We keep being asked by hobbyists and school workshops for a cheap laser engraver that marks wood, card, leather and painted metal. I'd like us to sell one as a kit: an open desktop diode laser engraver that stands over the work. It should cover an A4 sheet laid either way round, so 297 mm in both directions. Work can be up to 30 mm thick, and a long board must be able to stick out at the front. We need at least 2 W of light in the spot and steps of 0.05 mm or finer. Allow 5 N of drag on each axis from leads and dust. It takes jobs from a computer by USB and runs from the stock 12 V, 5 A adapter.

It'll live on a crowded bench, so no more than 600 wide, 550 deep and 220 mm high, leads not counted, and under 3 kg. Jobs run for an hour in rooms up to 30 °C, with smoke coming off the work. Someone will lean a hand on whatever carries the laser, so it has to take 100 N down in the middle without damage. Our carton takes nothing longer than 540 mm.

Plan on 3,000 a year. We want to sell it at about €180, which leaves roughly €90 for everything in the box. We're a small kit maker: there's about €2,000 for tooling in total, and no staff to build whole machines. The buyer should be able to put it together in an evening with hex keys and small spanners.

The designer's answer:

## What the brief comes down to

- Two axes with at least 297 mm of travel each, over work that lies still on the bench.
- 100 N down at mid-span of the part that carries the laser, and 5 N along each axis.
- A laser that sheds its heat for an hour, with smoke kept off the lens.
- 3,000 kits a year with €2,000 of tooling: stock sections, flat cut parts and bought drive parts.

## Moving the laser over a still sheet

| Choice | Taken | Weighed against it | Why that loses |
|---|---|---|---|
| What moves | gantry over fixed work | bed moving under a fixed bridge | sheet plus travel is 2 x 297 = 594 mm before any frame; the depth limit is 550 |
| Guides | V wheels on slotted profile | two 8 mm steel rods | over 483 mm they sag 2.8 mm under 100 N, and still need a frame and bushes |
| Gantry drive | a motor at each side | one motor at one side | 0.05 mm of play across the 70 mm wheelbase swings the far side 0.05 x 460/70 = 0.33 mm |
| Carriage plates | cut acrylic | milled aluminium | more machine time and 2.3 times the weight; the €90 decides it |

One 20 x 20 mm V-slot profile serves as frame, wheel track, belt channel and nut slot.

## Rail lengths from the travel

A belt screw sits 7.5 mm from each rail end. A wheel meets its head with the axle 12.8 mm away, and the upper axles are 35 mm either side of the carriage's centre. Travel is therefore rail length less 2 x (7.5 + 12.8 + 35) = 110.6 mm.

For 297 mm the side rails need 408 mm. I take 440 mm, which gives 329 mm. The cross rails are also 440 mm, so four rails share one saw stop. The beam then spans 483 mm between the side plates and gives 372 mm. It fits the carton.

The beam's second moment of area is about 6,660 mm⁴. With 100 N at mid-span the stress is 100 x 483/4 x 10/6,660 = 18 MPa, and the sag is 0.5 mm.

The rail axes lie 48 mm above the bench, which leaves 38 mm under the front rail for a long board. The beam's axis is at 122 mm. It sits 29 mm behind the centre of the side carriages, so the laser in front of it hangs only 4 mm from that centre.

## Wheels that can be set without play

Each carriage has two wheels in the top groove and one in the bottom. The lower axle passes through an eccentric with 1 mm of throw; turning it takes out the play.

The axle's locknut clamps with 400 N. An eccentric with a round 10 mm face over its 9 mm hole would press the acrylic at 27 MPa. The eccentric's 13 mm hexagon bears on 83 mm², so the pressure is 4.8 MPa.

## A belt that stands still

An open 6 mm belt lies teeth down in the top slot, clamped at both ends. It rises under one wheel, over the motor's pulley and back under the other wheel, so no idlers are needed at the rail ends. One end has a tail to pull it tight by.

Twenty teeth of 2 mm give 40 mm a turn. With 200 steps and 16 microsteps, one step is 0.0125 mm. At the drivers' 0.8 A I expect 80 N mm from a motor, or 80/6.37 = 12.6 N at the belt.

## Heat and focus in the laser head

The diode is rated 3.5 W at 2.3 A. I run it at 0.275 V/0.15 ohm = 1.83 A. At 4.4 V that is 8 W in, of which about 5.5 W becomes heat. It passes through a brass sleeve into a finned sink 33 mm square and 65 mm long. A 30 mm fan on top blows down the fins, which also drives smoke away from the lens.

The lens is 97 mm above the bench. With a 10 mm focal length, going from the bench to 30 mm work moves it about 0.6 mm. It sits in a knurled ring on a 0.5 mm pitch thread, with 1 mm of movement up and 2 mm down. A spring takes up the thread's play.

The driver board sits above the fan. Its power and signal sockets are of different series, so the two plugs can't be swapped; the signal socket isn't drawn yet.

## What each piece is made of

| Pieces | Material | Process | What it asks of the shape |
|---|---|---|---|
| Rails, beam | 6063-T6 | stock profile, sawn, anodised; side rails and beam tapped | square ends, bore at M5 core size |
| Feet, carriage plates | 5 mm cast acrylic | laser cut | through cuts only, rounded corners |
| Controller plate, cover | 3 mm cast acrylic | laser cut | the same |
| Eccentrics | free-cutting steel | turned from hexagon bar, drilled off centre, zinc plated | flats for a spanner |
| Heat sink | 6063-T6 | extruded, sawn, reamed, tapped, anodised | fins at least 1 mm thick |
| Diode sleeve, lens retainer | brass | turned; retainer broached | thread run-outs |
| Lens barrel | 6061-T6 | turned, knurled, anodised | lens seat and retainer thread cut in one chucking |
| Focus spring | stainless steel | coiled | free length above the fitted length |
| Boards | FR4 | etched, placed, soldered | sockets at the edges |

The heat sink's die is the one shaping tool that I plan to pay for. Motors, pulleys, belts, V wheels, brackets, fan, diode, lens and fasteners are bought.

## From bench to buyer

1. In our shop, press the diode into its sleeve and fix that in the sink. Add lens, fan and driver board, and screw the laser to its plate.
2. Fit motors, pulleys and wheels to the carriage plates, and bolt the laser's plate to the head's motor plate.
3. Lay the right motor's lead in the beam's rear slot under a cover strip. Roll the head on and tension its belt.
4. Screw the beam between the side plates.
5. Join and square the frame, roll the gantry on, set the eccentrics and tension the side belts.
6. Fit feet, controller and leads.

## Check against the brief

| Target | Verdict |
|---|---|
| 297 mm both ways | met: 372 x 329 mm between stops |
| 30 mm work, long boards at the front | met for room: 38 mm under the front rail, about 400 mm between the feet; focus to be tested |
| 2 W in the spot | to be tested, with marks on wood, card, leather and painted metal; 2.5 W expected |
| Steps of 0.05 mm | met: 0.0125 mm |
| 5 N drag | to be tested; 12.6 N a motor expected |
| USB, 12 V, 5 A | power met: about 20 W, or 1.7 A; USB to be tested: the control board is drawn bare, and its microcontroller module and motor drivers have to be added |
| 600 x 550 x 220 mm | met: 539 x 490 x 193 mm without leads |
| Under 3 kg | to be weighed; 2.3 kg expected |
| 100 N at mid-span | met in the metal: beam 18 MPa and side rails 8 MPa, where 6063-T6 yields at 170; most loaded axle bolt about 115 MPa (46 N at 11.5 mm, plus the 400 N clamp), where the weakest ISO 7380 steel yields at 640; the acrylic at the axles to be tested |
| An hour at 30 °C, with smoke | to be tested with the shroud on; the diode's junction may run near 90 °C, so I need its maker's limit, and a larger sink or stronger fan if it's exceeded |
| 540 mm carton | met: 483 mm for the beam; belts and leads go in coiled |
| An evening's assembly, hex keys and spanners | missed on tools by a small spring balance, which goes in the box: it pulls the belts' tails, and the spanner's end for the axles' locknuts, which would otherwise need a torque wrench; setting the locknuts that way has to be tried. The cover takes hex socket screws, as cross-head ones would need a screwdriver too. The time is to be tested |
| €90 a kit, €2,000 tooling | not costed; the kit, with the shroud, sensor and switches it still lacks, and the sink's die must be priced before release; served by cut acrylic, one profile and bought drive parts |

Three needs for a safe release are missed, and the model doesn't have them yet: the shroud and its switch, the sensor for a stopped head and the thermal switch.

Weak spots, accepted except where something must change before release:

- The beam is unguarded, so everyone in the room needs goggles. A shroud of 445 nm filter acrylic must enclose it down to the work, with a switch that stops the laser when it's lifted; leakage must test within class 1 of EN 60825-1, also where the shroud overhangs the edge of 30 mm work, and smoke may collect at the lens. How the shroud is held, and how it follows work from 0 to 30 mm thick, has to be worked out.
- There are no limit switches. An overload skips steps and spoils the job. A stalled beam can also set the work alight, so a sensor must cut the laser when the head stops travelling, even if a skipping motor still shakes it; its type and place have to be worked out, and its delay has to be tested on card.
- There is no thermal cut-out; with a stalled fan the sink may reach about 80 °C in a 30 °C room. A thermal switch on the sink must cut the diode's supply before it can burn a hand; its seat among the fins and ducts has to be worked out, and the trip point has to be found by test.
- Running the motors at 0.8 A instead of their rated 1 A gives up pull.
- The side wheels hang to 15 mm above the bench, so thick boards can't stick out sideways.
- The diode's press fit is only 0.05 mm and depends on its flange size; the first lot must be measured.

design.py (build123d, millimetres) builds the pieces and their assembly, and ends with product, the parts list, where each made piece names the folder of its shop programs. Part 1 of 2:

FILE: design.py
"""Open-frame diode laser engraver: V-slot frame, belt-driven gantry and head, unguarded 2.5 W blue laser."""
from math import acos, atan2, degrees, pi

from build123d import *


# Rails: 20 x 20 V-slot, slot 6
RAIL, RAIL_L, RAIL_Z, RAIL_R, RAIL_BORE = 20, 440, 48, 1.5, 4.2
SLOT, V_TOP, LIP = 6.2, 8.9, 1.6
CHANNEL, SLOT_DEPTH, FLOOR = 11, 6.1, 6
END_TAP = 14
BEAM_L, BEAM_Y, BEAM_Z = 483, 13, 122
SIDE_X, CROSS_Y = (RAIL_L + RAIL) / 2, (RAIL_L - RAIL) / 2
BRACKET, BRACKET_W, BRACKET_T, GUSSET, BRACKET_HOLE = 20, 17, 3, 2, 11
SLOT_COVER_L = 460

# Acrylic plates
PLATE, PANEL, EDGE_R = 5, 3, 1
M5_CLEAR, M5_CLOSE, M3_CLEAR = 5.5, 5.2, 3.6
FOOT_PITCH = 29
FOOT_OUTLINE = [(-10, 10), (-10, -10), (0, -RAIL_Z), (18.5, -RAIL_Z), (23.5, -20), (37, -8), (37, 6), (33, 10)]
SIDE_OUTLINE = [(43, BEAM_Z + RAIL / 2 - RAIL_Z), (-20, BEAM_Z + RAIL / 2 - RAIL_Z), (-20, 36), (-25, 31), (-38, 31), (-43, 26), (-43, 13),
                (-19, -26.5), (-9, -26.5), (-6, -30), (6, -30), (9, -26.5), (19, -26.5), (43, 13)]
HEAD_OUTLINE = [(35, -24), (40, -19), (40, 7), (46, 13), (46, 30), (36, 42), (23, 42), (23, 54), (18, 59)]  # one half
HEAD_TAB = [(11, -24), (7, -30)]  # under the eccentric
NUT_NOTCH = [(6, -15), (6, -24)]  # clears the lower wheel's nut

# Wheels: 24 mm V wheels on two 625 bearings
WHEEL_D, WHEEL_W, CROWN, WHEEL_X = 24, 10.2, 6.7, 35
BEARING_D, BEARING_W, RACE_D = 16, 5, 8.5
RIB_BORE, SHIM, SHIM_D, PRESS = 14, 1, 8, 0.08
PRELOAD = 0.04  # the eccentric presses the tyres into the grooves
HUB = BEARING_W + SHIM / 2
AXLE_Y = RAIL / 2 + WHEEL_D / 2 - (V_TOP - CROWN) / 2 - PRELOAD
SPACER_D, SPACER_L, SPACER_BORE = 10, 5, 5.1
THROW, ECCENTRIC_FLATS, SPIGOT_D, SPIGOT_L, SPIGOT_HOLE = 1, 13, 8.8, 2.5, 9
WASHER, AXLE_WASHER_D = 1, 15
PLATE_IN = HUB + SHIM + SPACER_L
PLATE_OUT = PLATE_IN + PLATE

# Drive: NEMA 17 motors, GT2 belts on 20-tooth pulleys
MOTOR, MOTOR_L, MOTOR_HOLES, PILOT, SHAFT_L, FLAT, MOTOR_Y = 42.3, 23, 31, 22, 22, 2, 36
CAP_L, STATOR_L, STATOR = 9, 3, 42
TEETH, PITCH, PULLEY_D, PULLEY_L, PULLEY_HUB, PULLEY_FACE = 20, 2, 16, 16, 8, 7
BELT_W, BELT_BACK, BELT_LAND, BELT_TOOTH = 6, 0.38, 0.25, 0.75
BELT_BODY, LOOP_END = BELT_BACK + BELT_LAND, 8
TOOTH = [(-0.6, -0.25), (-0.25, -BELT_BODY / 2 - BELT_TOOTH), (0.25, -BELT_BODY / 2 - BELT_TOOTH), (0.6, -0.25)]
BELT_RUN = AXLE_Y - WHEEL_D / 2  # the belt's back, under the wheels
PITCH_R = TEETH * PITCH / (2 * pi)
CLAMP_IN, PINCH = 7.5, 0.2  # belt screw from the rail's end, and its bite in the belt
BELT_NUT_L, BELT_NUT_T, BELT_NUT_NECK = 10, 2.5, 1.5
TAIL_GAP, TAIL_DROP, TAIL_R = 1.4, 12, 2  # the belt's free end
CLAMP_DEPTH = SLOT_DEPTH - BELT_BODY - BELT_TOOTH
WHEEL_STOP = 12.8  # axle to belt screw when the tyre meets its head
GANTRY_Y, HEAD_X = -16, 13.5
GANTRY_END, HEAD_END = (length / 2 - CLAMP_IN - WHEEL_STOP - WHEEL_X for length in (RAIL_L, BEAM_L))

# Laser head; heights count from the heat sink's lower end
SINK, SINK_L, SINK_Z, SINK_R, FLUTE_R = 33, 65, 103, 2, 1
FIN_PITCH, FIN_GAP, FIN_DEPTHS = 2.4, 1.2, (8, 8, 8, 1.5, 1.5)
DUCT_AT, DUCT_L, DUCT_W, SIDE_DUCT_Y, REAR_DUCT_X = 11.5, 7, 6, 4.25, 5.5
SINK_CORE, SINK_BORE, SINK_REAM, NOTCH_W, NOTCH_H = 11.6, 12, 14, 4, 2.5  # bore, and the leads' notch under the fan
MOUNT_X, MOUNT_Z, MOUNT_TAP, GRUB_Z = 13, (4.5, 39.5), 6, 7

# Optics; heights count from the sleeve's lower face. The lens takes 21 degrees to each side, 94 % of the light.
SLEEVE_D, SLEEVE_L, COLLAR_D, COLLAR_L, SLEEVE_TAP, SLEEVE_FLOOR = 11.93, 11, 14, 1, 7, 8.6  # slides into the sink once the diode has widened it
DIODE_D, DIODE_FLANGE, CAN_D, CAN_L, DIODE_PINS, PIN_PITCH = 9, 1.5, 6.6, 3.5, 6.5, 2.54  # TO-5 can
SEAT_D, SEAT_LEAD, APERTURE, DIODE_SEAT = 8.95, 0.2, 6.8, SLEEVE_L - DIODE_FLANGE
LENS_M, LENS_PITCH, BARREL_TOP, BARREL_BORE, RELIEF_D = 9, 0.5, 4, 7, 8.3
LENS_D, LENS_CLEAR, LENS_EDGE, LENS_SAG, LENS_SEAT, POCKET_D, POCKET_L = 10, 8, 2, 1.45, -2, 10.1, 0.5
RETAINER_M, RETAINER_L, RETAINER_KEY, RETAINER_TAP = 12, 3, 8.1, 4.25
RING_D, RING_L, RING_GAP, BREAK = 16, 6.5, 1, 0.3
SPRING_D, SPRING_WIRE, SPRING_FREE, SPRING_COILS = 8.1, 0.5, 10, 3
FAN, FAN_T, FAN_HOLES, FAN_BORE, FAN_HUB, FAN_TAP = 30, 10, 24, 27.6, 16, 10
POST_D, POST_L, PCB, PCB_HOLE, PCB_R = 7, 5, 1.6, 3.2, 3
POT_AT, KNOB_D, KNOB_T, KNOB_TOP = (-5, 5), 18, 2, 8.5
POT, POT_H, POT_SHAFT = 7, 4, 3
POWER_AT, SIGNAL_AT = (12, -4.25), (12, 4.25)  # sockets, JST XH and JST PH so that the leads can't be swapped
FAN_AT, DIODE_AT = (-14, 4), (-14, -4)  # wire pads

# Controller
CONTROL_X, CONTROL_W, CONTROL_H, CONTROL_HOLES = 3.5, 98, 64, (88, 54)
MOUNT_W, MOUNT_PITCH, STAND_L, PILLAR_L = 122, 108, 8, 25
MOTOR_SOCKETS, LASER_SOCKET = [(-44, 15), (-44, 0), (-44, -15)], (-8, 27)

# Cable ties with a screw eye
BUNDLE, STRAP_W, STRAP_T, LOCK_L, LOCK_W, LOCK_H, EYE, EYE_T = 8, 4.8, 1.3, 8, 10.6, 5.6, 5.3, 1.9
EYE_X, EYE_Z = (BUNDLE + STRAP_T + LOCK_L) / 2, BUNDLE / 2 + LOCK_H + EYE
RAIL_TIE, HEAD_TIE = -170, (-28, -16.5)

# Fasteners: head diameter, head height, key
BUTTON = {3: (5.7, 1.65, 2), 5: (9.5, 2.75, 3)}
UP, DOWN = (Align.CENTER, Align.CENTER, Align.MIN), (Align.CENTER, Align.CENTER, Align.MAX)
FLIP = Rot(180, 0, 0)


def frame_at(origin, x_dir, z_dir):
    return Location(Plane(origin, x_dir, z_dir))


def grid(x, y):
    return [Pos(i * x / 2, j * y / 2) for i in (-1, 1) for j in (-1, 1)]


def both_sides(half):
    return half + [(-x, y) for x, y in reversed(half)]


def turned(profile):
    """A solid of revolution about z from (radius, height) corners."""
    with BuildPart() as part:
        with BuildSketch(Plane.XZ):
            Polygon(*profile, align=None)
        revolve(axis=Axis.Z)
    return part.part


def ring(outside, bore, length):
    with BuildPart() as part:
        Cylinder(outside / 2, length, align=UP)
        Hole(bore / 2)
    return part.part


def plate(outline, holes, thickness=PLATE, radius=EDGE_R):
    """A flat plate with rounded corners; holes are (x, y, diameter)."""
    with BuildPart() as part:
        with BuildSketch() as shape:
            with BuildLine():
                Polyline(*outline, close=True)
            make_face()
            fillet(shape.vertices(), radius)
            for x, y, d in holes:
                with Locations((x, y)):
                    Circle(d / 2, mode=Mode.SUBTRACT)
        extrude(amount=thickness, dir=(0, 0, 1))
    return part.part


def hole_grid(x, y, d, at_y=0):
    return [(p.position.X, p.position.Y + at_y, d) for p in grid(x, y)]


def oblong(w, h):
    return both_sides([(w / 2, -h / 2), (w / 2, h / 2)])


# Frame
def rail_section():
    top, v = RAIL / 2, (V_TOP - SLOT) / 2
    floor = top - SLOT_DEPTH
    slot = [(FLOOR / 2, floor), (CHANNEL / 2, floor + (CHANNEL - FLOOR) / 2), (CHANNEL / 2, top - LIP),
            (SLOT / 2, top - LIP), (SLOT / 2, top - v), (V_TOP / 2, top)]
    with BuildSketch() as section:
        RectangleRounded(RAIL, RAIL, RAIL_R)
        with PolarLocations(0, 4):
            Polygon(*both_sides(slot), align=None, mode=Mode.SUBTRACT)
        Circle(RAIL_BORE / 2, mode=Mode.SUBTRACT)
    return section.sketch


def rail_ends(length):
    return [Pos(0, 0, length / 2), FLIP * Pos(0, 0, length / 2)]


def rail(length, tapped):
    with BuildPart() as part:
        extrude(rail_section(), amount=length / 2, both=True)
        if tapped:
            with Locations(*rail_ends(length)):
                Hole(5 / 2, END_TAP)  # M5
    return part.part


def make_side_rail():
    return rail(RAIL_L, tapped=True)


def make_cross_rail():
    return rail(RAIL_L, tapped=False)


def make_beam():
    return rail(BEAM_L, tapped=True)


def make_slot_cover():
    """Its barbed legs snap behind the lips of the beam's rear slot and shut a motor's lead in; z = 0 is the beam's face."""
    half = [(2.3, -0.9), (2.3, -2.8), (2.8, -2.8), (3.5, -LIP), (3, -LIP), (3, -0.9), (V_TOP / 2 - 0.9, -0.9), (V_TOP / 2 - 0.1, -0.1)]
    with BuildPart() as cover:
        with BuildSketch(Plane.YZ):
            Polygon(*both_sides(half), align=None)
        extrude(amount=SLOT_COVER_L / 2, both=True)
    return cover.part


LEGS = [frame_at((BRACKET_HOLE, 0, 0), (1, 0, 0), (0, 1, 0)), frame_at((0, BRACKET_HOLE, 0), (0, 1, 0), (1, 0, 0))]


def make_bracket():
    """Two legs and two gussets."""
    with BuildPart() as bracket:
        with BuildSketch() as side:
            Polygon((0, 0), (BRACKET, 0), (BRACKET, BRACKET_T), (BRACKET_T, BRACKET), (0, BRACKET), align=None)
            fillet(side.vertices().sort_by_distance((0, 0))[0], 1)
        extrude(amount=BRACKET_W / 2, both=True)
        with Locations((BRACKET_T, BRACKET_T)):
            Box(BRACKET, BRACKET, BRACKET_W - 2 * GUSSET, align=(Align.MIN, Align.MIN, Align.CENTER), mode=Mode.SUBTRACT)
        with Locations(*LEGS):
            Cylinder(M5_CLEAR / 2, BRACKET_T, align=UP, mode=Mode.SUBTRACT)
    return bracket.part


def make_foot():
    return plate(FOOT_OUTLINE, [(0, 0, M5_CLEAR), (FOOT_PITCH, 0, M5_CLEAR)])


# Carriages: x runs along the rail, y up from its axis, z out toward the motor
AXLE_HOLES = [(x, AXLE_Y, M5_CLOSE) for x in (-WHEEL_X, WHEEL_X)]
DRIVE_HOLES = AXLE_HOLES + [(THROW, -AXLE_Y, SPIGOT_HOLE), (0, MOTOR_Y, PILOT + 0.5)] + hole_grid(MOTOR_HOLES, MOTOR_HOLES, M3_CLEAR, MOTOR_Y)


def make_side_plate():
    x, y = BEAM_Y - GANTRY_Y, BEAM_Z - RAIL_Z
    return plate(SIDE_OUTLINE, DRIVE_HOLES + [(x, y, M5_CLEAR), (x, y - RAIL / 2 - BRACKET_HOLE, M5_CLEAR)])


def make_motor_plate():
    return plate(both_sides(HEAD_TAB[::-1] + HEAD_OUTLINE), DRIVE_HOLES + [(*HEAD_TIE, M5_CLEAR)])


def make_laser_plate():
    mounts = [(x, SINK_Z + z - BEAM_Z, M3_CLEAR) for x, z in SINK_MOUNTS]
    return plate(both_sides(NUT_NOTCH + HEAD_OUTLINE), AXLE_HOLES + mounts)


def make_tyre():
    bevel, seat = (WHEEL_W - CROWN) / 2, (BEARING_D - PRESS) / 2
    half = [(RIB_BORE / 2, SHIM / 2), (seat, SHIM / 2), (seat, WHEEL_W / 2), (WHEEL_D / 2 - bevel, WHEEL_W / 2), (WHEEL_D / 2, CROWN / 2)]
    return turned(half + [(r, -z) for r, z in reversed(half)])


def make_outer_ring():
    """With both shields, which lie a little below its faces."""
    with BuildPart() as outer:
        add(ring(BEARING_D, RACE_D + 0.6, BEARING_W))
        with Locations(FLIP, Pos(0, 0, BEARING_W)):
            Hole(BEARING_D / 2 - 1.2, 0.4)
    return outer.part


def make_eccentric():
    """A spacer whose spigot turns in the plate and lifts the axle by the throw; its broad face spares the acrylic."""
    with BuildPart() as eccentric:
        with BuildSketch():
            RegularPolygon(ECCENTRIC_FLATS / 2, 6, major_radius=False)
        extrude(amount=SPACER_L)
        Cylinder(SPIGOT_D / 2, SPACER_L + SPIGOT_L, align=UP)
        with Locations((-THROW, 0)):
            Hole(SPACER_BORE / 2)
    return eccentric.part


# Drive units
def make_motor_body():
    with BuildPart() as motor:
        for top, length, side, corner in ((0, CAP_L, MOTOR, 4), (-CAP_L, STATOR_L, STATOR, 5.5),
                                          (-CAP_L - STATOR_L, MOTOR_L - CAP_L - STATOR_L, MOTOR, 4)):  # front cap, stator, rear cap
            with BuildSketch(Plane.XY.offset(top)) as section:
                Rectangle(side, side)
                chamfer(section.vertices(), corner)
            extrude(amount=-length)
        Cylinder(PILOT / 2, 2, align=UP)
        with Locations((0, -MOTOR / 2, -MOTOR_L)):
            Box(16, 10, 9, align=UP)  # socket
        Hole(2.6)
        with Locations(*grid(MOTOR_HOLES, MOTOR_HOLES)):
            Hole(3 / 2, 4.5)
        with Locations(FLIP * Pos(0, 0, MOTOR_L)):
            Hole(4, 2)
            with Locations(*grid(MOTOR_HOLES, MOTOR_HOLES)):
                Hole(3, 2.5)
    return motor.part


def make_motor_case_screws():
    with BuildPart() as heads:
        with Locations(*[FLIP * Pos(0, 0, MOTOR_L - 2.5) * p for p in grid(MOTOR_HOLES, MOTOR_HOLES)]):
            add(pan_head())
    return heads.part


def make_motor_shaft():
    with BuildPart() as shaft:
        with Locations((0, 0, SHAFT_L)):
            Cylinder(2.5, SHAFT_L + MOTOR_L - 2, align=DOWN)
            with Locations((0, FLAT)):
                Box(5, 1, 15, align=(Align.CENTER, Align.MIN, Align.MAX), mode=Mode.SUBTRACT)
    return shaft.part


GRUBS = [frame_at((0, FLAT, 3.5), (1, 0, 0), (0, 1, 0)), frame_at((2.5, 0, 3.5), (0, 1, 0), (1, 0, 0))]  # one on the flat


def make_pulley():
    with BuildPart() as pulley:
        Cylinder(PULLEY_D / 2, PULLEY_L, align=UP)
        with BuildSketch(Plane.XY.offset(PULLEY_HUB)):
            Circle(PULLEY_D)
            Circle(PITCH_R - BELT_LAND, mode=Mode.SUBTRACT)
            with PolarLocations(PITCH_R - BELT_LAND, TEETH):
                SlotOverall(2 * BELT_TOOTH, 1.2)
        extrude(amount=PULLEY_FACE, mode=Mode.SUBTRACT)
        Hole(2.5)
        with Locations(*GRUBS):
            Cylinder(3 / 2, PULLEY_D, align=UP, mode=Mode.SUBTRACT)
    return pulley.part


def make_pulley_screws():
    with BuildPart() as screws:
        with Locations(*[g * Pos(0, 0, 5) for g in GRUBS]):
            add(set_screw(5))
    return screws.part


def toothed(line):
    """A belt's side view along this line, with its teeth on the right hand."""
    steps = [s / line.length for s in range(0, int(line.length), PITCH)]
    teeth = [line @ u + Vector(corner).rotate(Axis.Z, line.tangent_angle_at(u)) for u in steps for corner in TOOTH]
    with BuildSketch() as belt:
        trace(line, BELT_BODY)
        Polygon(*teeth, *[line @ u for u in reversed(steps)], align=None)
    return belt.sketch


def belt_run(length):
    """The stretch that stands in the slot, teeth down. One end comes up behind its nut and hangs over the foot or plate as a tail to pull."""
    high, low, end = BELT_RUN - BELT_BODY / 2, RAIL / 2 - CLAMP_DEPTH - BELT_BODY / 2, length / 2
    nut, over, beyond = end - CLAMP_IN - BELT_NUT_L / 2 - 0.5, RAIL / 2 + TAIL_GAP, end + PLATE + TAIL_GAP
    with BuildLine() as path:  # drawn on under the carriage, whose loop travels along it
        FilletPolyline((1 - end, low), (-nut, low), (6 - nut, high), (nut - 6, high), (nut, low), (end - TAIL_GAP, low),
                       (end - TAIL_GAP, over), (beyond, over), (beyond + TAIL_DROP, over - TAIL_DROP), radius=TAIL_R)
    return extrude(toothed(path.wire()), amount=BELT_W / 2, both=True)


def make_side_belt():
    return belt_run(RAIL_L)


def make_beam_belt():
    return belt_run(BEAM_L)


def make_belt_loop():
    """The stretch that travels with a carriage: out of the run under one wheel, in mesh over the pulley, back into the run under the other."""
    pulley, wheel = Vector(0, MOTOR_Y), Vector(WHEEL_X, AXLE_Y)
    small, large, span = PITCH_R - BELT_LAND + BELT_BODY / 2, (WHEEL_D + BELT_BODY) / 2, wheel - pulley
    angle = degrees(atan2(span.Y, span.X) + acos((small + large) / span.length))
    with BuildLine() as path:
        over = CenterArc(pulley, small, 90, angle - 90)
        down = Line(over @ 1, wheel - Vector(large, 0).rotate(Axis.Z, angle))
        JernArc(down @ 1, down % 1, large, 90 - LOOP_END - angle)
    with BuildPart() as loop:
        with BuildSketch():
            add(toothed(path.wire()))
            mirror(about=Plane.YZ)
        extrude(amount=BELT_W / 2, both=True)
        split(bisect_by=Plane.ZX.offset(BELT_RUN))
    return loop.part


# Laser head
SINK_MOUNTS = [(x, z) for x in (-MOUNT_X, MOUNT_X) for z in MOUNT_Z]
FAN_SCREWS = grid(FAN_HOLES, FAN_HOLES)


def sink_section():
    """Fins in front and six ducts at the sides and back, all under the fan's blades."""
    with BuildSketch() as section:
        RectangleRounded(SINK, SINK, SINK_R)
        for k, depth in enumerate(FIN_DEPTHS, 1):
            with Locations((-k * FIN_PITCH, -SINK / 2), (k * FIN_PITCH, -SINK / 2)):
                SlotOverall(2 * depth, FIN_GAP, rotation=90, mode=Mode.SUBTRACT)
        with GridLocations(2 * DUCT_AT, 2 * SIDE_DUCT_Y, 2, 2):
            RectangleRounded(DUCT_L, DUCT_W, 2, mode=Mode.SUBTRACT)
        with Locations((-REAR_DUCT_X, DUCT_AT), (REAR_DUCT_X, DUCT_AT)):
            RectangleRounded(DUCT_W, DUCT_L, 2, mode=Mode.SUBTRACT)
        with GridLocations(SINK, 0, 2, 1):
            Circle(FLUTE_R, mode=Mode.SUBTRACT)
        Circle(SINK_CORE / 2, mode=Mode.SUBTRACT)
    return section.sketch


def on_back(x, z):
    return frame_at((x, SINK / 2, z), (1, 0, 0), (0, 1, 0))


def make_heat_sink():
    with BuildPart() as sink:
        extrude(sink_section(), amount=SINK_L)
        with Locations(FLIP):
            CounterSinkHole(SINK_BORE / 2, SINK_BORE / 2 + BREAK, SINK_REAM, 90)
        with Locations(*[Pos(0, 0, SINK_L) * p for p in FAN_SCREWS]):
            Hole(3 / 2, FAN_TAP)
        with Locations(*[on_back(x, z) for x, z in SINK_MOUNTS]):
            Hole(3 / 2, MOUNT_TAP)
        with Locations(on_back(0, GRUB_Z)):
            Hole(3 / 2, SINK / 2)
        with Locations((-SINK / 2, 0, SINK_L)):
            Box(SINK, NOTCH_W, NOTCH_H, align=DOWN, mode=Mode.SUBTRACT)
    return sink.part


def make_sleeve():
    """The diode is pressed into its top, with the pins in the open; the collar stops it against the sink."""
    with BuildPart() as sleeve:
        Cylinder(SLEEVE_D / 2, SLEEVE_L, align=UP)
        with Locations((0, 0, SLEEVE_L)):
            CounterBoreHole(APERTURE / 2, SEAT_D / 2, DIODE_FLANGE)
        chamfer(sleeve.edges().group_by(Axis.Z)[-1], SEAT_LEAD)
        with BuildSketch():
            Circle(COLLAR_D / 2)
        extrude(amount=COLLAR_L)
        with Locations(FLIP):
            Hole(LENS_M / 2, SLEEVE_TAP)  # M9 x 0.5 lens thread
            Hole((LENS_M - LENS_PITCH) / 2, SLEEVE_FLOOR)
    return sleeve.part


def make_lens_barrel():
    """Focus ring and threaded barrel are one piece, and the lens lies in the ring; the knurl is cut but not drawn"""
    depth = RING_GAP + RING_L + LENS_SEAT
    with BuildPart() as barrel:
        with Locations((0, 0, -RING_GAP)):
            Cylinder(RING_D / 2, RING_L, align=DOWN)
            chamfer(barrel.edges().filter_by(GeomType.CIRCLE), BREAK)
            Cylinder(RELIEF_D / 2, RING_GAP, align=UP)
        Cylinder(LENS_M / 2, BARREL_TOP, align=UP)
        chamfer(barrel.edges().sort_by(Axis.Z)[-1], BREAK)
        with Locations(FLIP * Pos(0, 0, RING_GAP + RING_L)):
            CounterBoreHole(BARREL_BORE / 2, POCKET_D / 2, depth)
            Hole((RETAINER_M - LENS_PITCH) / 2, depth - POCKET_L)
            Hole(RETAINER_M / 2, RETAINER_TAP)  # M12 x 0.5
    return barrel.part

def make_lens_retainer():
    """A threaded ring that holds the lens by its flat rim; an 8 mm hexagon key turns it."""
    with BuildPart() as retainer:
        Cylinder(RETAINER_M / 2, RETAINER_L, align=DOWN)
        chamfer(retainer.edges().filter_by(GeomType.CIRCLE), BREAK)
        with BuildSketch():
            RegularPolygon(RETAINER_KEY / 2, 6, major_radius=False)
        extrude(amount=-RETAINER_L, mode=Mode.SUBTRACT)
    return retainer.part


def make_lens():
    with BuildPart() as lens:
        with BuildSketch(Plane.XZ):
            with BuildLine():
                TangentArc((0, -LENS_SAG), (LENS_CLEAR / 2, 0), tangent=(1, 0))  # an asphere
                Polyline((LENS_CLEAR / 2, 0), (LENS_D / 2, 0), (LENS_D / 2, LENS_EDGE), (0, LENS_EDGE), (0, -LENS_SAG))
            make_face()
        revolve(axis=Axis.Z)
    return lens.part


def make_focus_spring():
    return ring(SPRING_D, SPRING_D - 2 * SPRING_WIRE, SLEEVE_FLOOR - BARREL_TOP)

def make_diode():
    with BuildPart() as diode:
        Cylinder(CAN_D / 2, CAN_L, align=DOWN)
        Cylinder(DIODE_D / 2, DIODE_FLANGE, align=UP)
        with GridLocations(0, PIN_PITCH, 1, 2):
            Cylinder(0.3, DIODE_FLANGE + DIODE_PINS, align=UP)
    return diode.part


def make_fan_frame():
    with BuildPart() as frame:
        with BuildSketch(Plane.XY, Plane.XY.offset(FAN_T - 2)):
            RectangleRounded(FAN, FAN, 2.5)
        extrude(amount=2)
        Cylinder(FAN / 2 - 0.2, FAN_T, align=UP)
        with Locations(*FAN_SCREWS):
            Cylinder(2.8, FAN_T, align=UP)
            Hole(PCB_HOLE / 2)
        Hole(FAN_BORE / 2)
        with BuildSketch():
            Circle(FAN_HUB / 2)
            with PolarLocations(FAN_BORE / 2 - 3, 3, start_angle=180):
                Rectangle(7, 2.5)
        extrude(amount=1.8)
        Cylinder(1, 6, align=UP)
    return frame.part


def make_fan_rotor():
    with BuildPart() as rotor:
        with Locations((0, 0, 5.8)):
            Cylinder(FAN_HUB / 2, 7.4)
            with PolarLocations(10.1, 7):
                Box(5.4, 8, 0.6, rotation=(45, 0, 0))
        Cylinder(1.03, 6.1, align=UP, mode=Mode.SUBTRACT)
    return rotor.part


def make_driver_board():
    return plate(oblong(SINK, SINK), hole_grid(FAN_HOLES, FAN_HOLES, PCB_HOLE), PCB, PCB_R)


def make_power_socket():
    """JST XH, two pins at 2.5 mm."""
    with BuildPart() as socket:
        Box(5.75, 7.4, 7, align=UP)
        with Locations((0, 0, 2)):
            Box(4.15, 5.8, 5, align=UP, mode=Mode.SUBTRACT)
            with Locations((2.5, 0, 1)):
                Box(1, 2, 4, align=UP, mode=Mode.SUBTRACT)
            with GridLocations(0, 2.5, 1, 2):
                Box(0.64, 0.64, 4, align=UP)
    return socket.part


def make_trimmer_body():
    with BuildPart() as body:
        Box(POT, POT, POT_H, align=UP)
        with Locations((0, 0, POT_H)):
            Hole(POT_SHAFT / 2 + 0.05, POT_H - 1)
    return body.part


def make_trimmer_shaft(d=POT_SHAFT):
    with BuildPart() as shaft:
        with Locations((0, 0, 1)):
            Cylinder(d / 2, KNOB_TOP - 2, align=UP)
        with Locations((POT_SHAFT / 2, 0, POT_H)):
            Box(1, 3, KNOB_TOP, align=UP, mode=Mode.SUBTRACT)
    return shaft.part


def make_power_knob():
    with BuildPart() as knob:
        with Locations((0, 0, KNOB_TOP)):
            Cylinder(KNOB_D / 2, KNOB_T, align=DOWN)
            Cylinder(3, KNOB_TOP - POT_H - 0.5, align=DOWN)
        add(make_trimmer_shaft(POT_SHAFT - PRESS), mode=Mode.SUBTRACT)
    return knob.part


# Controller
def make_mounting_plate():
    rail_holes = [(x, 0, M5_CLEAR) for x in (-MOUNT_PITCH / 2, MOUNT_PITCH / 2)]
    return plate(oblong(MOUNT_W, CONTROL_H), hole_grid(*CONTROL_HOLES, M3_CLEAR) + rail_holes, PANEL, PCB_R)


def make_control_board():
    return plate(oblong(CONTROL_W, CONTROL_H), hole_grid(*CONTROL_HOLES, PCB_HOLE), PCB, PCB_R)


def make_cover():
    return plate(oblong(CONTROL_W, CONTROL_H), hole_grid(*CONTROL_HOLES, M3_CLEAR), PANEL, PCB_R)


# Standard parts
def button_screw(d, length):
    head, height, key = BUTTON[d]
    with BuildPart() as screw:
        with BuildSketch(Plane.XZ):
            with BuildLine():
                rim, crown = (head / 2, 0.15 * height), (0.2 * head, height)
                Polyline(crown, (0, height), (0, -length), (d / 2, -length), (d / 2, 0), (head / 2, 0), rim)
                RadiusArc(rim, crown, -0.585 * head)
            make_face()
        revolve(axis=Axis.Z)
        with BuildSketch(Plane.XY.offset(height)):
            RegularPolygon(key / 2, 6, major_radius=False)
        extrude(amount=-0.7 * height, mode=Mode.SUBTRACT)
    return screw.part


def pan_head():
    with BuildPart() as head:
        Cylinder(2.8, 2.4, align=UP)
        fillet(head.edges().sort_by(Axis.Z)[-1], 1.2)
        with Locations(Pos(0, 0, 2.4), Pos(0, 0, 2.4) * Rot(0, 0, 90)):
            Box(3, 0.7, 1.4, align=DOWN, mode=Mode.SUBTRACT)
    return head.part


def pan_screw(length):
    with BuildPart() as screw:
        add(pan_head())
        Cylinder(3 / 2, length, align=DOWN)
    return screw.part


def set_screw(length):
    with BuildPart() as screw:
        Cylinder(3 / 2, length, align=DOWN)
        chamfer(screw.edges().sort_by(Axis.Z)[0], 0.4)
        with BuildSketch():
            RegularPolygon(0.75, 6, major_radius=False)
        extrude(amount=-2, mode=Mode.SUBTRACT)
    return screw.part


def hexagon(flats, d, height, collar=0):
    """A nut or pillar; the collar holds a locknut's nylon ring."""
    with BuildPart() as nut:
        Cylinder(0.58 * flats, height, align=UP)
        chamfer(nut.edges().filter_by(GeomType.CIRCLE), 0.08 * flats)
        with BuildSketch():
            RegularPolygon(flats / 2, 6, major_radius=False)
        extrude(amount=height, mode=Mode.INTERSECT)
        if collar:
            Cylinder(0.47 * flats, height + collar, align=UP)
        Hole(d / 2)
    return nut.part


def make_bracket_nut():
    """Too wide to turn between the gussets."""
    with BuildPart() as nut:
        Box(10, 12, 5, align=UP)
        Hole(5 / 2)
    return nut.part


def t_nut(length, thickness, neck):
    """For slot 6; z = 0 bears under the lips."""
    with BuildPart() as nut:
        with BuildSketch(Plane.YZ):
            Polygon(*both_sides([(4, -thickness), (5, 1 - thickness), (5, 0), (2.9, 0), (2.9, neck)]), align=None)
        extrude(amount=length / 2, both=True)
        Hole(5 / 2)
    return nut.part


def make_slot_nut():
    return t_nut(5.8, 3.1, 1.3)


def make_belt_nut():
    """Low enough for the belt to slide under it with 0.6 to spare."""
    return t_nut(BELT_NUT_L, BELT_NUT_T, BELT_NUT_NECK)


def make_cable_tie():
    """Closed round the loom, which runs along y."""
    r, corner = BUNDLE / 2, (Align.MAX, Align.MAX)
    with BuildPart() as tie:
        with Locations((LOCK_L / 2 - EYE_X, 0, -r - LOCK_H / 2)):
            Box(LOCK_L, LOCK_W, LOCK_H)
            fillet(tie.edges().filter_by(Axis.Z), LOCK_L / 5)
            fillet(tie.faces().sort_by(Axis.Z)[0].edges(), STRAP_T / 3)
            Box(2 * STRAP_T, STRAP_W + 0.6, LOCK_H, mode=Mode.SUBTRACT)
            Box(STRAP_T, STRAP_W, LOCK_H)  # the tail, cut flush
        with BuildSketch(Plane.XZ):
            Circle(r + STRAP_T)
            Rectangle(r + STRAP_T, r + STRAP_T, align=corner)
            Circle(r, mode=Mode.SUBTRACT)
            Rectangle(r, r, align=corner, mode=Mode.SUBTRACT)
        extrude(amount=STRAP_W / 2, both=True)
        with BuildSketch(Plane((-EYE_X, 0, -EYE_Z), (0, 1, 0), (1, 0, 0))):
            Circle(EYE)
            Rectangle(1.4 * EYE, EYE + 1, align=(Align.CENTER, Align.MIN))
            Circle(EYE / 2, mode=Mode.SUBTRACT)
        extrude(amount=EYE_T)
    return tie.part


# Places. A seat lies on a face, z outward, x along the slot.
SIDE_RAILS = [frame_at((s * SIDE_X, 0, RAIL_Z), (0, s, 0), (s, 0, 0)) for s in (-1, 1)]
CROSS_RAILS = [frame_at((0, s * CROSS_Y, RAIL_Z), (-s, 0, 0), (0, s, 0)) for s in (-1, 1)]
BEAM = frame_at((0, BEAM_Y, BEAM_Z), (-1, 0, 0), (0, 1, 0))
ALONG = Rot(0, 90, 0)
CORNERS = [Pos(x * RAIL_L / 2, y * (CROSS_Y - RAIL / 2), RAIL_Z) * Rot(0, 0, turn)
           for x, y, turn in ((-1, -1, 0), (1, -1, 90), (1, 1, 180), (-1, 1, 270))]
CORNER_SEATS = [c * leg for c in CORNERS for leg in LEGS]
KNEES = [frame_at((s * BEAM_L / 2, BEAM_Y, BEAM_Z - RAIL / 2), (-s, 0, 0), (0, -s, 0)) for s in (-1, 1)]
KNEE_SEATS = [k * LEGS[0] for k in KNEES]
KNEE_FACES = [k * LEGS[1] * FLIP * Pos(0, 0, PLATE) for k in KNEES]
ENDS = [(x, y) for y in (-1, 1) for x in (-1, 1)]
FEET = [frame_at((x * SIDE_X, y * (RAIL_L + PLATE) / 2, RAIL_Z), (-x, 0, 0), (0, x, 0)) * Pos(0, 0, -PLATE / 2) for x, y in ENDS]
END_SEATS, FOOT_SEATS = ([frame_at((x * at, y * RAIL_L / 2, RAIL_Z), (1, 0, 0), (0, y, 0)) for x, y in ENDS] for at in (SIDE_X, SIDE_X - FOOT_PITCH))
BEAM_ENDS = [frame_at((s * BEAM_L / 2, BEAM_Y, BEAM_Z), (0, s, 0), (s, 0, 0)) for s in (-1, 1)]
BELT_SEATS = [track * Pos(s * (length / 2 - CLAMP_IN), RAIL / 2) * Rot(-90, 0, 0)
              for track, length in zip(SIDE_RAILS + [BEAM], (RAIL_L, RAIL_L, BEAM_L)) for s in (-1, 1)]
CONTROL = frame_at((CONTROL_X, RAIL_L / 2, RAIL_Z), (-1, 0, 0), (0, 1, 0))
CONTROL_SEATS = [CONTROL * Pos(s * MOUNT_PITCH / 2, 0) for s in (-1, 1)]
CONTROL_BOARD = CONTROL * Pos(0, 0, PANEL + STAND_L)
COVER = CONTROL_BOARD * Pos(0, 0, PCB + PILLAR_L)

CARRIAGES = [Pos(0, GANTRY_Y) * r for r in SIDE_RAILS] + [Pos(HEAD_X, 0) * BEAM]
HEAD = CARRIAGES[2]
SIDE_PLATES = [frame_at((x, GANTRY_Y, RAIL_Z), (0, 1, 0), (1, 0, 0)) for x in (-BEAM_L / 2 - PLATE, BEAM_L / 2)]
UPPER = [c * Pos(x, AXLE_Y) for c in CARRIAGES for x in (-WHEEL_X, WHEEL_X)]
LOWER = [c * Pos(0, -AXLE_Y) for c in CARRIAGES]
WHEELS = UPPER + LOWER
SHORT_AXLES, LONG_AXLES = UPPER[:4] + LOWER, UPPER[4:]
BEARINGS = [w * Pos(0, 0, z) for w in WHEELS for z in (SHIM / 2, -HUB)]
SPACED = UPPER + [a * FLIP for a in LONG_AXLES]
ECCENTRICS = [w * Rot(0, 0, turn) * Pos(THROW, 0, HUB + SHIM) for w, turn in zip(LOWER, (180, 0, 0))]
MOTORS = [c * Pos(0, MOTOR_Y, PLATE_OUT) * Rot(0, 180, 0) for c in CARRIAGES]
PULLEYS = [m * Pos(0, 0, PLATE_OUT - PULLEY_HUB - PULLEY_FACE / 2) for m in MOTORS]
LASER = Pos(HEAD_X, BEAM_Y - PLATE_OUT - SINK / 2, SINK_Z)
OPTICS = LASER * Pos(0, 0, -COLLAR_L)
LENS = OPTICS * Pos(0, 0, LENS_SEAT - LENS_EDGE)
FAN_SEAT = LASER * Pos(0, 0, SINK_L)
DRIVER = FAN_SEAT * Pos(0, 0, FAN_T + POST_L)
TRIMMER = DRIVER * Pos(*POT_AT, PCB)
TIE_SEATS = [frame_at((RAIL_TIE, RAIL_L / 2, RAIL_Z), (1, 0, 0), (0, 1, 0)), KNEE_FACES[0] * Rot(0, 0, 180),
             HEAD * Pos(*HEAD_TIE, PLATE_OUT) * Rot(0, 0, 90)]
TIES = [s * frame_at((0, EYE_Z, EYE_X), (0, 0, 1), (0, 1, 0)) for s in TIE_SEATS]


def above(seats, height):
    return [s * Pos(0, 0, height) for s in seats]


if __name__ == "__main__":
    side_rail, cross_rail, bracket, foot, side_plate = make_side_rail(), make_cross_rail(), make_bracket(), make_foot(), make_side_plate()
    tyre, inner_ring, outer_ring = make_tyre(), ring(RACE_D, 5, BEARING_W), make_outer_ring()
    spacer, eccentric, shim = ring(SPACER_D, SPACER_BORE, SPACER_L), make_eccentric(), ring(SHIM_D, SPACER_BORE, SHIM)
    slot_nut, belt_nut, axle_washer, cable_tie = make_slot_nut(), make_belt_nut(), ring(AXLE_WASHER_D, 5.3, WASHER), make_cable_tie()
    motor, case_screws, shaft = make_motor_body(), make_motor_case_screws(), make_motor_shaft()
    pulley, pulley_screws, side_belt, belt_loop = make_pulley(), make_pulley_screws(), make_side_belt(), make_belt_loop()
    m5 = {length: button_screw(5, length) for length in (6, 8, 10, 14, 16, 30, 40)}
    m3 = {length: button_screw(3, length) for length in (8, 10, 20)}
    nut, locknut, pillar = make_bracket_nut(), hexagon(8, 5, 4.7, 1.5), hexagon(5.5, 3, PILLAR_L)
    post, stand, fan_screw = ring(POST_D, PCB_HOLE, POST_L), ring(6, PCB_HOLE, STAND_L), pan_screw(25)
    assembly = Compound(children=[
        *[p * ALONG * side_rail for p in SIDE_RAILS],  # Side rail
        *[p * ALONG * cross_rail for p in CROSS_RAILS],  # Cross rail
        BEAM * ALONG * make_beam(),  # Beam-1
        BEAM * Pos(0, 0, RAIL / 2) * make_slot_cover(),  # Slot cover-1
        *[p * bracket for p in CORNERS],  # Corner bracket
        *[p * bracket for p in KNEES],  # Beam bracket
        *[p * foot for p in FEET],  # Foot
        *[p * slot_nut for p in above(CORNER_SEATS + FOOT_SEATS + CONTROL_SEATS + KNEE_SEATS + TIE_SEATS[:1], -LIP)],  # Slot nut
        *[p * belt_nut for p in above(BELT_SEATS, -LIP)],  # Belt nut
        *[p * m5[8] for p in above(CORNER_SEATS + KNEE_SEATS, BRACKET_T) + above(CONTROL_SEATS, PANEL) + above(TIE_SEATS[:1], EYE_T + WASHER)],  # Slot screw
        *[p * m5[10] for p in above(FOOT_SEATS, PLATE)],  # Foot screw
        *[p * m5[16] for p in above(END_SEATS + BEAM_ENDS, PLATE) + above(TIE_SEATS[1:2], EYE_T)],  # End screw
        *[p * m5[14] for p in KNEE_FACES[1:] + above(TIE_SEATS[2:], EYE_T)],  # Plate screw
        *[p * cable_tie for p in TIES],  # Cable tie
        *[k * LEGS[1] * Pos(0, 0, BRACKET_T) * nut for k in KNEES],  # Bracket nut
        *[p * m5[6] for p in above(BELT_SEATS, 6 - CLAMP_DEPTH - PINCH)],  # Belt screw
        *[p * side_plate for p in SIDE_PLATES],  # Side plate
        HEAD * Pos(0, 0, PLATE_IN) * make_motor_plate(),  # Motor plate-1
        HEAD * Pos(0, 0, -PLATE_OUT) * make_laser_plate(),  # Laser plate-1
        *[p * tyre for p in WHEELS],  # Tyre
        *[p * inner_ring for p in BEARINGS],  # Bearing inner ring
        *[p * outer_ring for p in BEARINGS],  # Bearing outer ring
        *[p * shim for p in above(WHEELS, -SHIM / 2) + above(SPACED + LOWER, HUB)],  # Shim
        *[p * spacer for p in above(SPACED, HUB + SHIM)],  # Spacer
        *[p * eccentric for p in ECCENTRICS],  # Eccentric
        *[p * axle_washer for p in above(LOWER, PLATE_OUT)],  # Axle washer
        TIE_SEATS[0] * Pos(0, 0, EYE_T) * ring(10, 5.3, WASHER),  # Washer-1
        *[p * m5[30] for p in above(UPPER[:4], PLATE_OUT) + above(LOWER, PLATE_OUT + WASHER)],  # Axle bolt
        *[p * m5[40] for p in above(LONG_AXLES, PLATE_OUT)],  # Through bolt
        *[p * FLIP * locknut for p in above(SHORT_AXLES, -HUB) + above(LONG_AXLES, -PLATE_OUT) + above(TIE_SEATS[2:], -PLATE)],  # Locknut
        *[p * motor for p in MOTORS],  # Motor body
        *[p * case_screws for p in MOTORS],  # Motor case screws
        *[p * shaft for p in MOTORS],  # Motor shaft
        *[m * p * m3[8] for m in above(MOTORS, PLATE) for p in grid(MOTOR_HOLES, MOTOR_HOLES)],  # Motor screw
        *[p * pulley for p in PULLEYS],  # Pulley
        *[p * pulley_screws for p in PULLEYS],  # Pulley set screws
        *[p * Rot(0, turn, 0) * side_belt for p, turn in zip(SIDE_RAILS, (180, 0))],  # Side belt
        BEAM * make_beam_belt(),  # Beam belt-1
        *[p * belt_loop for p in CARRIAGES],  # Belt loop
        LASER * make_heat_sink(),  # Heat sink-1
        *[LASER * on_back(x, z) * Pos(0, 0, PLATE) * m3[10] for x, z in SINK_MOUNTS],  # Laser screw
        OPTICS * make_sleeve(),  # Diode sleeve-1
        LASER * on_back(0, GRUB_Z) * Pos(0, 0, 10 + (SLEEVE_D - SINK) / 2) * set_screw(10),  # Sleeve screw-1
        OPTICS * Pos(0, 0, DIODE_SEAT) * make_diode(),  # Laser diode-1
        OPTICS * Pos(0, 0, BARREL_TOP) * make_focus_spring(),  # Focus spring-1
        OPTICS * make_lens_barrel(),  # Lens barrel-1
        LENS * make_lens(),  # Lens-1
        LENS * make_lens_retainer(),  # Lens retainer-1
        FAN_SEAT * make_fan_frame(),  # Fan frame-1
        FAN_SEAT * make_fan_rotor(),  # Fan rotor-1
        *[DRIVER * p * FLIP * post for p in FAN_SCREWS],  # Driver spacer
        DRIVER * make_driver_board(),  # Driver board-1
        *[DRIVER * p * fan_screw for p in above(FAN_SCREWS, PCB)],  # Fan screw
        DRIVER * Pos(*POWER_AT, PCB) * make_power_socket(),  # Power socket-1
        TRIMMER * make_trimmer_body(),  # Trimmer body-1
        TRIMMER * make_trimmer_shaft(),  # Trimmer shaft-1
        TRIMMER * make_power_knob(),  # Power knob-1
        CONTROL * make_mounting_plate(),  # Mounting plate-1
        *[CONTROL * p * FLIP * m3[20] for p in grid(*CONTROL_HOLES)],  # Board screw
        *[CONTROL_BOARD * p * FLIP * stand for p in grid(*CONTROL_HOLES)],  # Board spacer
        CONTROL_BOARD * make_control_board(),  # Control board-1
        *[COVER * p * FLIP * pillar for p in grid(*CONTROL_HOLES)],  # Pillar
        COVER * make_cover(),  # Cover-1
        *[COVER * p * m3[10] for p in above(grid(*CONTROL_HOLES), PANEL)],  # Cover screw
    ])

    def copies(piece, *numbers):
        return [f"{piece}-{n}" for n in numbers]

    def upto(piece, last, first=1):
        return copies(piece, *range(first, last + 1))

    def made(folder, material, finish):
        return {"folder": folder, "material": material, "finish": finish}

    def unit(name, material, finish, grams, threads=()):
        return {"bought": name, "material": material, "finish": finish, "grams": grams, "threads": list(threads)}

    def thread(d, start, end, male=False):
        return {"male": male, "d": d, "pitch": 0.8 if d == 5 else 0.5, "from": start.position, "to": end.position}

    def point(place):
        return tuple(place.position)

    def way(place, z=1):
        return tuple(Plane(place).z_dir * z)

    def put(names, direction=None, travel=45):
        return {"put": names, "from": direction, "travel": travel} if direction else {"put": names}

    def group(name, *steps):
        return {"group": name, "steps": list(steps)}

    X, Y, Z = (1, 0, 0), (0, 1, 0), (0, 0, 1)
    LEFT, FRONT, BELOW = (-1, 0, 0), (0, -1, 0), (0, 0, -1)
    STEPPER, GT2 = "NEMA 17 stepper motor 42 x 23, D shaft 5, 1 A, 0.14 N m", "timing pulley GT2, 20 teeth, 6 mm belt, bore 5"
    BELT, BLOWER = "timing belt GT2, 6 wide, open, cut from the roll", "axial fan 30 x 30 x 10, 12 V 0.8 W"
    POTENTIOMETER = "trimmer potentiometer 7 mm, 10k, D shaft 3"
    ANGLE = "corner bracket for profile 20, 20 x 20 x 17, die-cast"
    PROFILE, BLACK, GLOSS = "aluminium 6063-T6", "black anodised", "black plastic"
    pieces = {
        "Side rail": made("side_rail", PROFILE, BLACK),
        "Cross rail": made("cross_rail", PROFILE, BLACK),
        "Beam": made("beam", PROFILE, BLACK),
        "Foot": made("foot", "acrylic", GLOSS),
        "Side plate": made("side_plate", "acrylic", GLOSS),
        "Motor plate": made("motor_plate", "acrylic", GLOSS),
        "Laser plate": made("laser_plate", "acrylic", GLOSS),
        "Mounting plate": made("mounting_plate", "acrylic", GLOSS),
        "Cover": made("cover", "acrylic", GLOSS),
        "Eccentric": made("eccentric", "free-cutting steel 11SMnPb30", "zinc steel"),
        "Heat sink": made("heat_sink", PROFILE, BLACK),
        # The sleeve goes into the sink with thermal paste, which has no piece
        "Diode sleeve": made("sleeve", "brass C360", "brass") | {"threads": [thread(LENS_M, Pos(), Pos(0, 0, SLEEVE_TAP))]},
        "Lens barrel": made("lens_barrel", "aluminium 6061-T6", BLACK)
        | {"threads": [thread(LENS_M, Pos(), Pos(0, 0, BARREL_TOP), True),
                       thread(RETAINER_M, Pos(0, 0, -RING_GAP - RING_L), Pos(0, 0, RETAINER_TAP - RING_GAP - RING_L))]},
        "Lens retainer": made("lens_retainer", "brass C360", "brass") | {"threads": [thread(RETAINER_M, Pos(), Pos(0, 0, -RETAINER_L), True)]},
        "Focus spring": made("focus_spring", "stainless steel 304", "stainless steel"),

        "Driver board": made("driver_board", "FR4", "#c8321e plastic"),
        "Control board": made("control_board", "FR4", "#c8321e plastic"),
        # A locknut is run down, its running torque is read, and it takes 0.4 N m more than that: 400 N of clamp.
        # All other threads are plain and dry: M5 takes 3 N m on metal and 0.6 N m on acrylic, M3 0.12 N m on acrylic.
        **{name: {"bought": size, "finish": "zinc steel"} for name, size in {
            "Belt screw": "ISO7380 M5x6", "Slot screw": "ISO7380 M5x8", "Foot screw": "ISO7380 M5x10", "Plate screw": "ISO7380 M5x14",
            "End screw": "ISO7380 M5x16", "Axle bolt": "ISO7380 M5x30", "Through bolt": "ISO7380 M5x40", "Motor screw": "ISO7380 M3x8",
            "Laser screw": "ISO7380 M3x10", "Board screw": "ISO7380 M3x20", "Fan screw": "ISO7045 M3x25", "Cover screw": "ISO7380 M3x10",
            "Sleeve screw": "ISO4026 M3x10", "Locknut": "ISO7040 M5", "Washer": "ISO7089 M5"}.items()},

        "Corner bracket": unit(ANGLE, "aluminium A380", "aluminium", 6),
        "Beam bracket": unit(ANGLE + ", black", "aluminium A380", "black paint", 6),
        # The V wheels are catalogue parts, and come with bearings and shim pressed in.
        "Tyre": unit("V wheel 24 x 10.2 for profile 20, acetal, bore 16", "acetal (POM)", "black plastic", 3.3),
        **{f"Bearing {side} ring": {"bought": "BEARING 625", "finish": "steel"} for side in ("inner", "outer")},
        "Spacer": unit("aluminium round spacer M5 x 5, plain, outside 10", "aluminium 6061", "aluminium", 0.8),
        "Axle washer": unit("large washer ISO7093 M5, 15 x 1, black zinc steel", "mild steel", "black steel", 1.2),
        "Slot cover": unit("cover strip for profile 20, slot 6, soft, cut from the roll", "TPE", "black plastic", 4.5),
        "Slot nut": unit("hammer nut for profile 20, slot 6, M5, steel", "mild steel", "zinc steel", 1, [thread(5, Pos(0, 0, 1.3), Pos(0, 0, -3.1))]),
        "Belt nut": unit("slide nut for profile 20, slot 6, M5, low, 10 x 10 x 4, steel", "mild steel", "zinc steel", 1.9,
                         [thread(5, Pos(0, 0, BELT_NUT_NECK), Pos(0, 0, -BELT_NUT_T))]),
        "Bracket nut": unit("slide nut M5, 10 x 12 x 5, steel", "mild steel", "zinc steel", 4, [thread(5, Pos(), Pos(0, 0, 5))]),
        "Cable tie": unit("nylon tie 4.8 wide with M5 screw eye, 220 N, closed to 8 mm", "PA66", "black plastic", 1.5),
        "Shim": unit("shim ring 5 x 8 x 1, steel", "mild steel", "steel", 0.2),
        "Motor body": unit(STEPPER, "laminated steel", "black paint", 125, [thread(3, p, p * Pos(0, 0, -4.5)) for p in grid(MOTOR_HOLES, MOTOR_HOLES)]),
        "Motor case screws": unit(STEPPER, "mild steel", "zinc steel", 1.5),
        "Motor shaft": unit(STEPPER, "stainless steel 303", "ground steel", 7),
        "Pulley": unit(GT2, "aluminium 6061", "aluminium", 6, [thread(3, g, g * Pos(0, 0, 5.5)) for g in GRUBS]),
        "Pulley set screws": unit(GT2, "steel 45H", "black steel", 0.5, [thread(3, g, g * Pos(0, 0, 5), True) for g in GRUBS]),
        # Each belt is clamped at its plain end, pulled to 15 N by its tail, and clamped there.
        # It is one open length, 505 at a side and 548 on the beam; its standing run and its travelling loop are listed apart
        "Side belt": unit(BELT, "rubber", "black rubber", 3.5),
        "Beam belt": unit(BELT, "rubber", "black rubber", 3.8),
        "Belt loop": unit(BELT, "rubber", "black rubber", 0.3),
        "Laser diode": unit("laser diode 445 nm 3.5 W, TO-5 can 9 mm, 4.4 V 2.3 A", "copper", "gold", 1.1),  # run at 1.8 A: 2.5 W behind the lens
        "Lens": unit("aspheric glass lens 10 mm, f 10 mm, NA 0.4, coated for 445 nm", "glass", "clear glass", 0.5),
        "Fan frame": unit(BLOWER, "PBT-GF30", "black plastic", 5.2),
        "Fan rotor": unit(BLOWER, "PBT-GF30", "black plastic", 3.6),
        "Power socket": unit("board socket JST XH, 2 pins, 3 A", "PA6", "#e8351c plastic", 0.2),
        "Trimmer body": unit(POTENTIOMETER, "PBT-GF30", "black plastic", 0.5),
        "Trimmer shaft": unit(POTENTIOMETER, "PBT-GF30", "black plastic", 0.1),
        "Power knob": unit("thumb wheel 18 mm for D shaft 3", "ABS", "black plastic", 0.6),
        "Driver spacer": unit("round spacer M3 x 5, bore 3.2, outside 7, nylon", "PA6", "white plastic", 0.2),
        "Board spacer": unit("round spacer M3 x 8, bore 3.2, outside 6, nylon", "PA6", "black plastic", 0.2),
        "Pillar": unit("hexagon standoff M3 x 25, tapped through, nylon", "PA6", "black plastic", 0.6, [thread(3, Pos(), Pos(0, 0, PILLAR_L))]),
    }

    def wheel(n):
        return [f"Tyre-{n}"] + copies("Bearing outer ring", 2 * n - 1, 2 * n)

    def hub(n):
        return [f"Shim-{n}"] + copies("Bearing inner ring", 2 * n - 1, 2 * n)

    def wheel_steps(n):
        out, back = way(WHEELS[n - 1]), way(WHEELS[n - 1], -1)
        bearings = [[f"Bearing inner ring-{k}", f"Bearing outer ring-{k}"] for k in (2 * n - 1, 2 * n)]
        return group(f"wheel {n}", put([f"Tyre-{n}"]), put(bearings[0], out), put([f"Shim-{n}"], back), put(bearings[1], back))

    def carriage_steps(n, plate_copy, bolts, locknuts):
        out, back, upper = way(CARRIAGES[n - 1]), way(CARRIAGES[n - 1], -1), (2 * n - 1, 2 * n)
        return [put([plate_copy]), put([f"Motor {p}-{n}" for p in ("body", "case screws", "shaft")], out),
                put(upto("Motor screw", 4 * n, 4 * n - 3), back), put([f"Pulley-{n}", f"Pulley set screws-{n}"], back),
                put([f"Eccentric-{n}"] + copies("Spacer", *upper), back), put([f"Axle washer-{n}"], out), put(bolts, out),
                put(copies("Shim", 8 + 2 * n, 9 + 2 * n, 17 + n), back), *[put([f"@wheel {k}"], back) for k in (*upper, 6 + n)], put(locknuts, back)]

    def screwed(piece, places, first=1):
        return [put([f"{piece}-{n}"], way(p)) for n, p in enumerate(places, first)]

    def hinge(name, on, place, **more):
        return {"name": name, "type": "hinge", "on": on, "moves": name, "at": point(place), "axis": way(place), **more}

    CARRIER = ["gantry", "gantry", "head"]
    RIDES = [0, 0, 1, 1, 2, 2, 0, 1, 2]  # each wheel's carriage
    TRACKS, DRIVES = ["Side rail-1", "Side rail-2", "Beam-1"], ["left motor", "right motor", "head motor"]
    FEED = TEETH * PITCH / 360  # mm a degree
    Y_RANGE, X_RANGE = [-GANTRY_END - GANTRY_Y, GANTRY_END - GANTRY_Y], [-HEAD_END - HEAD_X, HEAD_END - HEAD_X]
    FOCUS_TURN = 360 * RING_GAP / LENS_PITCH
    # Eccentrics and belt screws are set with a tool and then clamped; they have no joints of their own
    bodies = {
        "frame": ["Side rail-1"],
        "gantry": ["Beam-1", "Beam belt-1", "Slot cover-1"] + upto("Slot nut", 16, 15) + upto("Belt nut", 6, 5) + upto("Belt screw", 6, 5) + upto("Slot screw", 10, 9)
        + upto("End screw", 7, 5) + ["Plate screw-1", "Cable tie-2"] + upto("Spacer", 4) + upto("Motor screw", 8) + upto("Axle bolt", 6) + upto("Locknut", 6)
        + [f"{p}-{n}" for p in ("Side plate", "Beam bracket", "Bracket nut", "Eccentric", "Axle washer", "Motor body", "Motor case screws", "Belt loop") for n in (1, 2)]
        + [c for n in (1, 2, 3, 4, 7, 8) for c in hub(n)] + upto("Shim", 13, 10) + copies("Shim", 18, 19),
        "head": [f"{p}-1" for p in ("Motor plate", "Laser plate", "Heat sink", "Diode sleeve", "Sleeve screw", "Laser diode",
                                   "Focus spring", "Fan frame", "Driver board", "Power socket", "Trimmer body")]
        + [f"{p}-3" for p in ("Eccentric", "Axle washer", "Motor body", "Motor case screws", "Belt loop", "Cable tie")]
        + ["Axle bolt-7", "Plate screw-2"] + upto("Through bolt", 2) + upto("Locknut", 10, 7) + hub(5) + hub(6) + hub(9) + upto("Shim", 17, 14) + ["Shim-20"]
        + upto("Spacer", 8, 5) + upto("Motor screw", 12, 9) + upto("Laser screw", 4) + upto("Driver spacer", 4) + upto("Fan screw", 4),
        **{name: [f"Motor shaft-{n}", f"Pulley-{n}", f"Pulley set screws-{n}"] for n, name in enumerate(DRIVES, 1)},
        **{f"wheel {n}": wheel(n) for n in range(1, 10)},
        "focus": ["Lens barrel-1", "Lens-1", "Lens retainer-1"], "fan": ["Fan rotor-1"], "power": ["Trimmer shaft-1", "Power knob-1"],
    }

    def lead(d, *stations, finish="black rubber"):
        """Each station is a body, a point and the way that the lead runs there."""
        return {"d": d, "finish": finish, "through": [[body, tuple(at), heading] for body, at, heading in stations]}

    def plug(n):
        return (MOTORS[n] * Pos(0, -MOTOR / 2 - 5, 4.5 - MOTOR_L)).position

    def on_driver(x, y, z=0):
        return point(DRIVER * Pos(x, y, z))

    def loom(socket, u, v, path):
        """From a controller socket along the loom, u and v off its centre; that offset turns with each bend."""
        start, offset, last = (CONTROL_BOARD * Pos(*socket, PCB + 6)).position, Vector(0, u, v), Vector(LEFT)
        stations = [("frame", start, Y), ("frame", start + (-14, 13 + u, 0), LEFT)]
        for body, at, heading in path:
            bend, last = last.cross(Vector(heading)), Vector(heading)
            offset = offset.rotate(Axis((0, 0, 0), bend), 90) if bend.length else offset
            stations.append((body, offset + at, heading))
        return stations

    def laser_lead(socket, lane, height):
        top = on_driver(*socket, PCB + height)
        return [("head", (HEAD_X + 27 + lane, BEAM_Y + 24, 105), Z), ("head", (HEAD_X + 27 + lane, BEAM_Y + 24, 145), Z),
                ("head", (HEAD_X + 27 + lane, BEAM_Y + 17, 168), FRONT), ("head", (top[0] + 4, top[1] + 7, top[2] + 3), FRONT), ("head", top, BELOW)]

    # The loom runs in spiral wrap, tied to the rear rail, the left side plate and the motor plate, with a slack loop between each two
    TIED, LOOM_X, SLOT_Y, CORD = [point(t) for t in TIES], -SIDE_X - 32, BEAM_Y + 7, 2.5
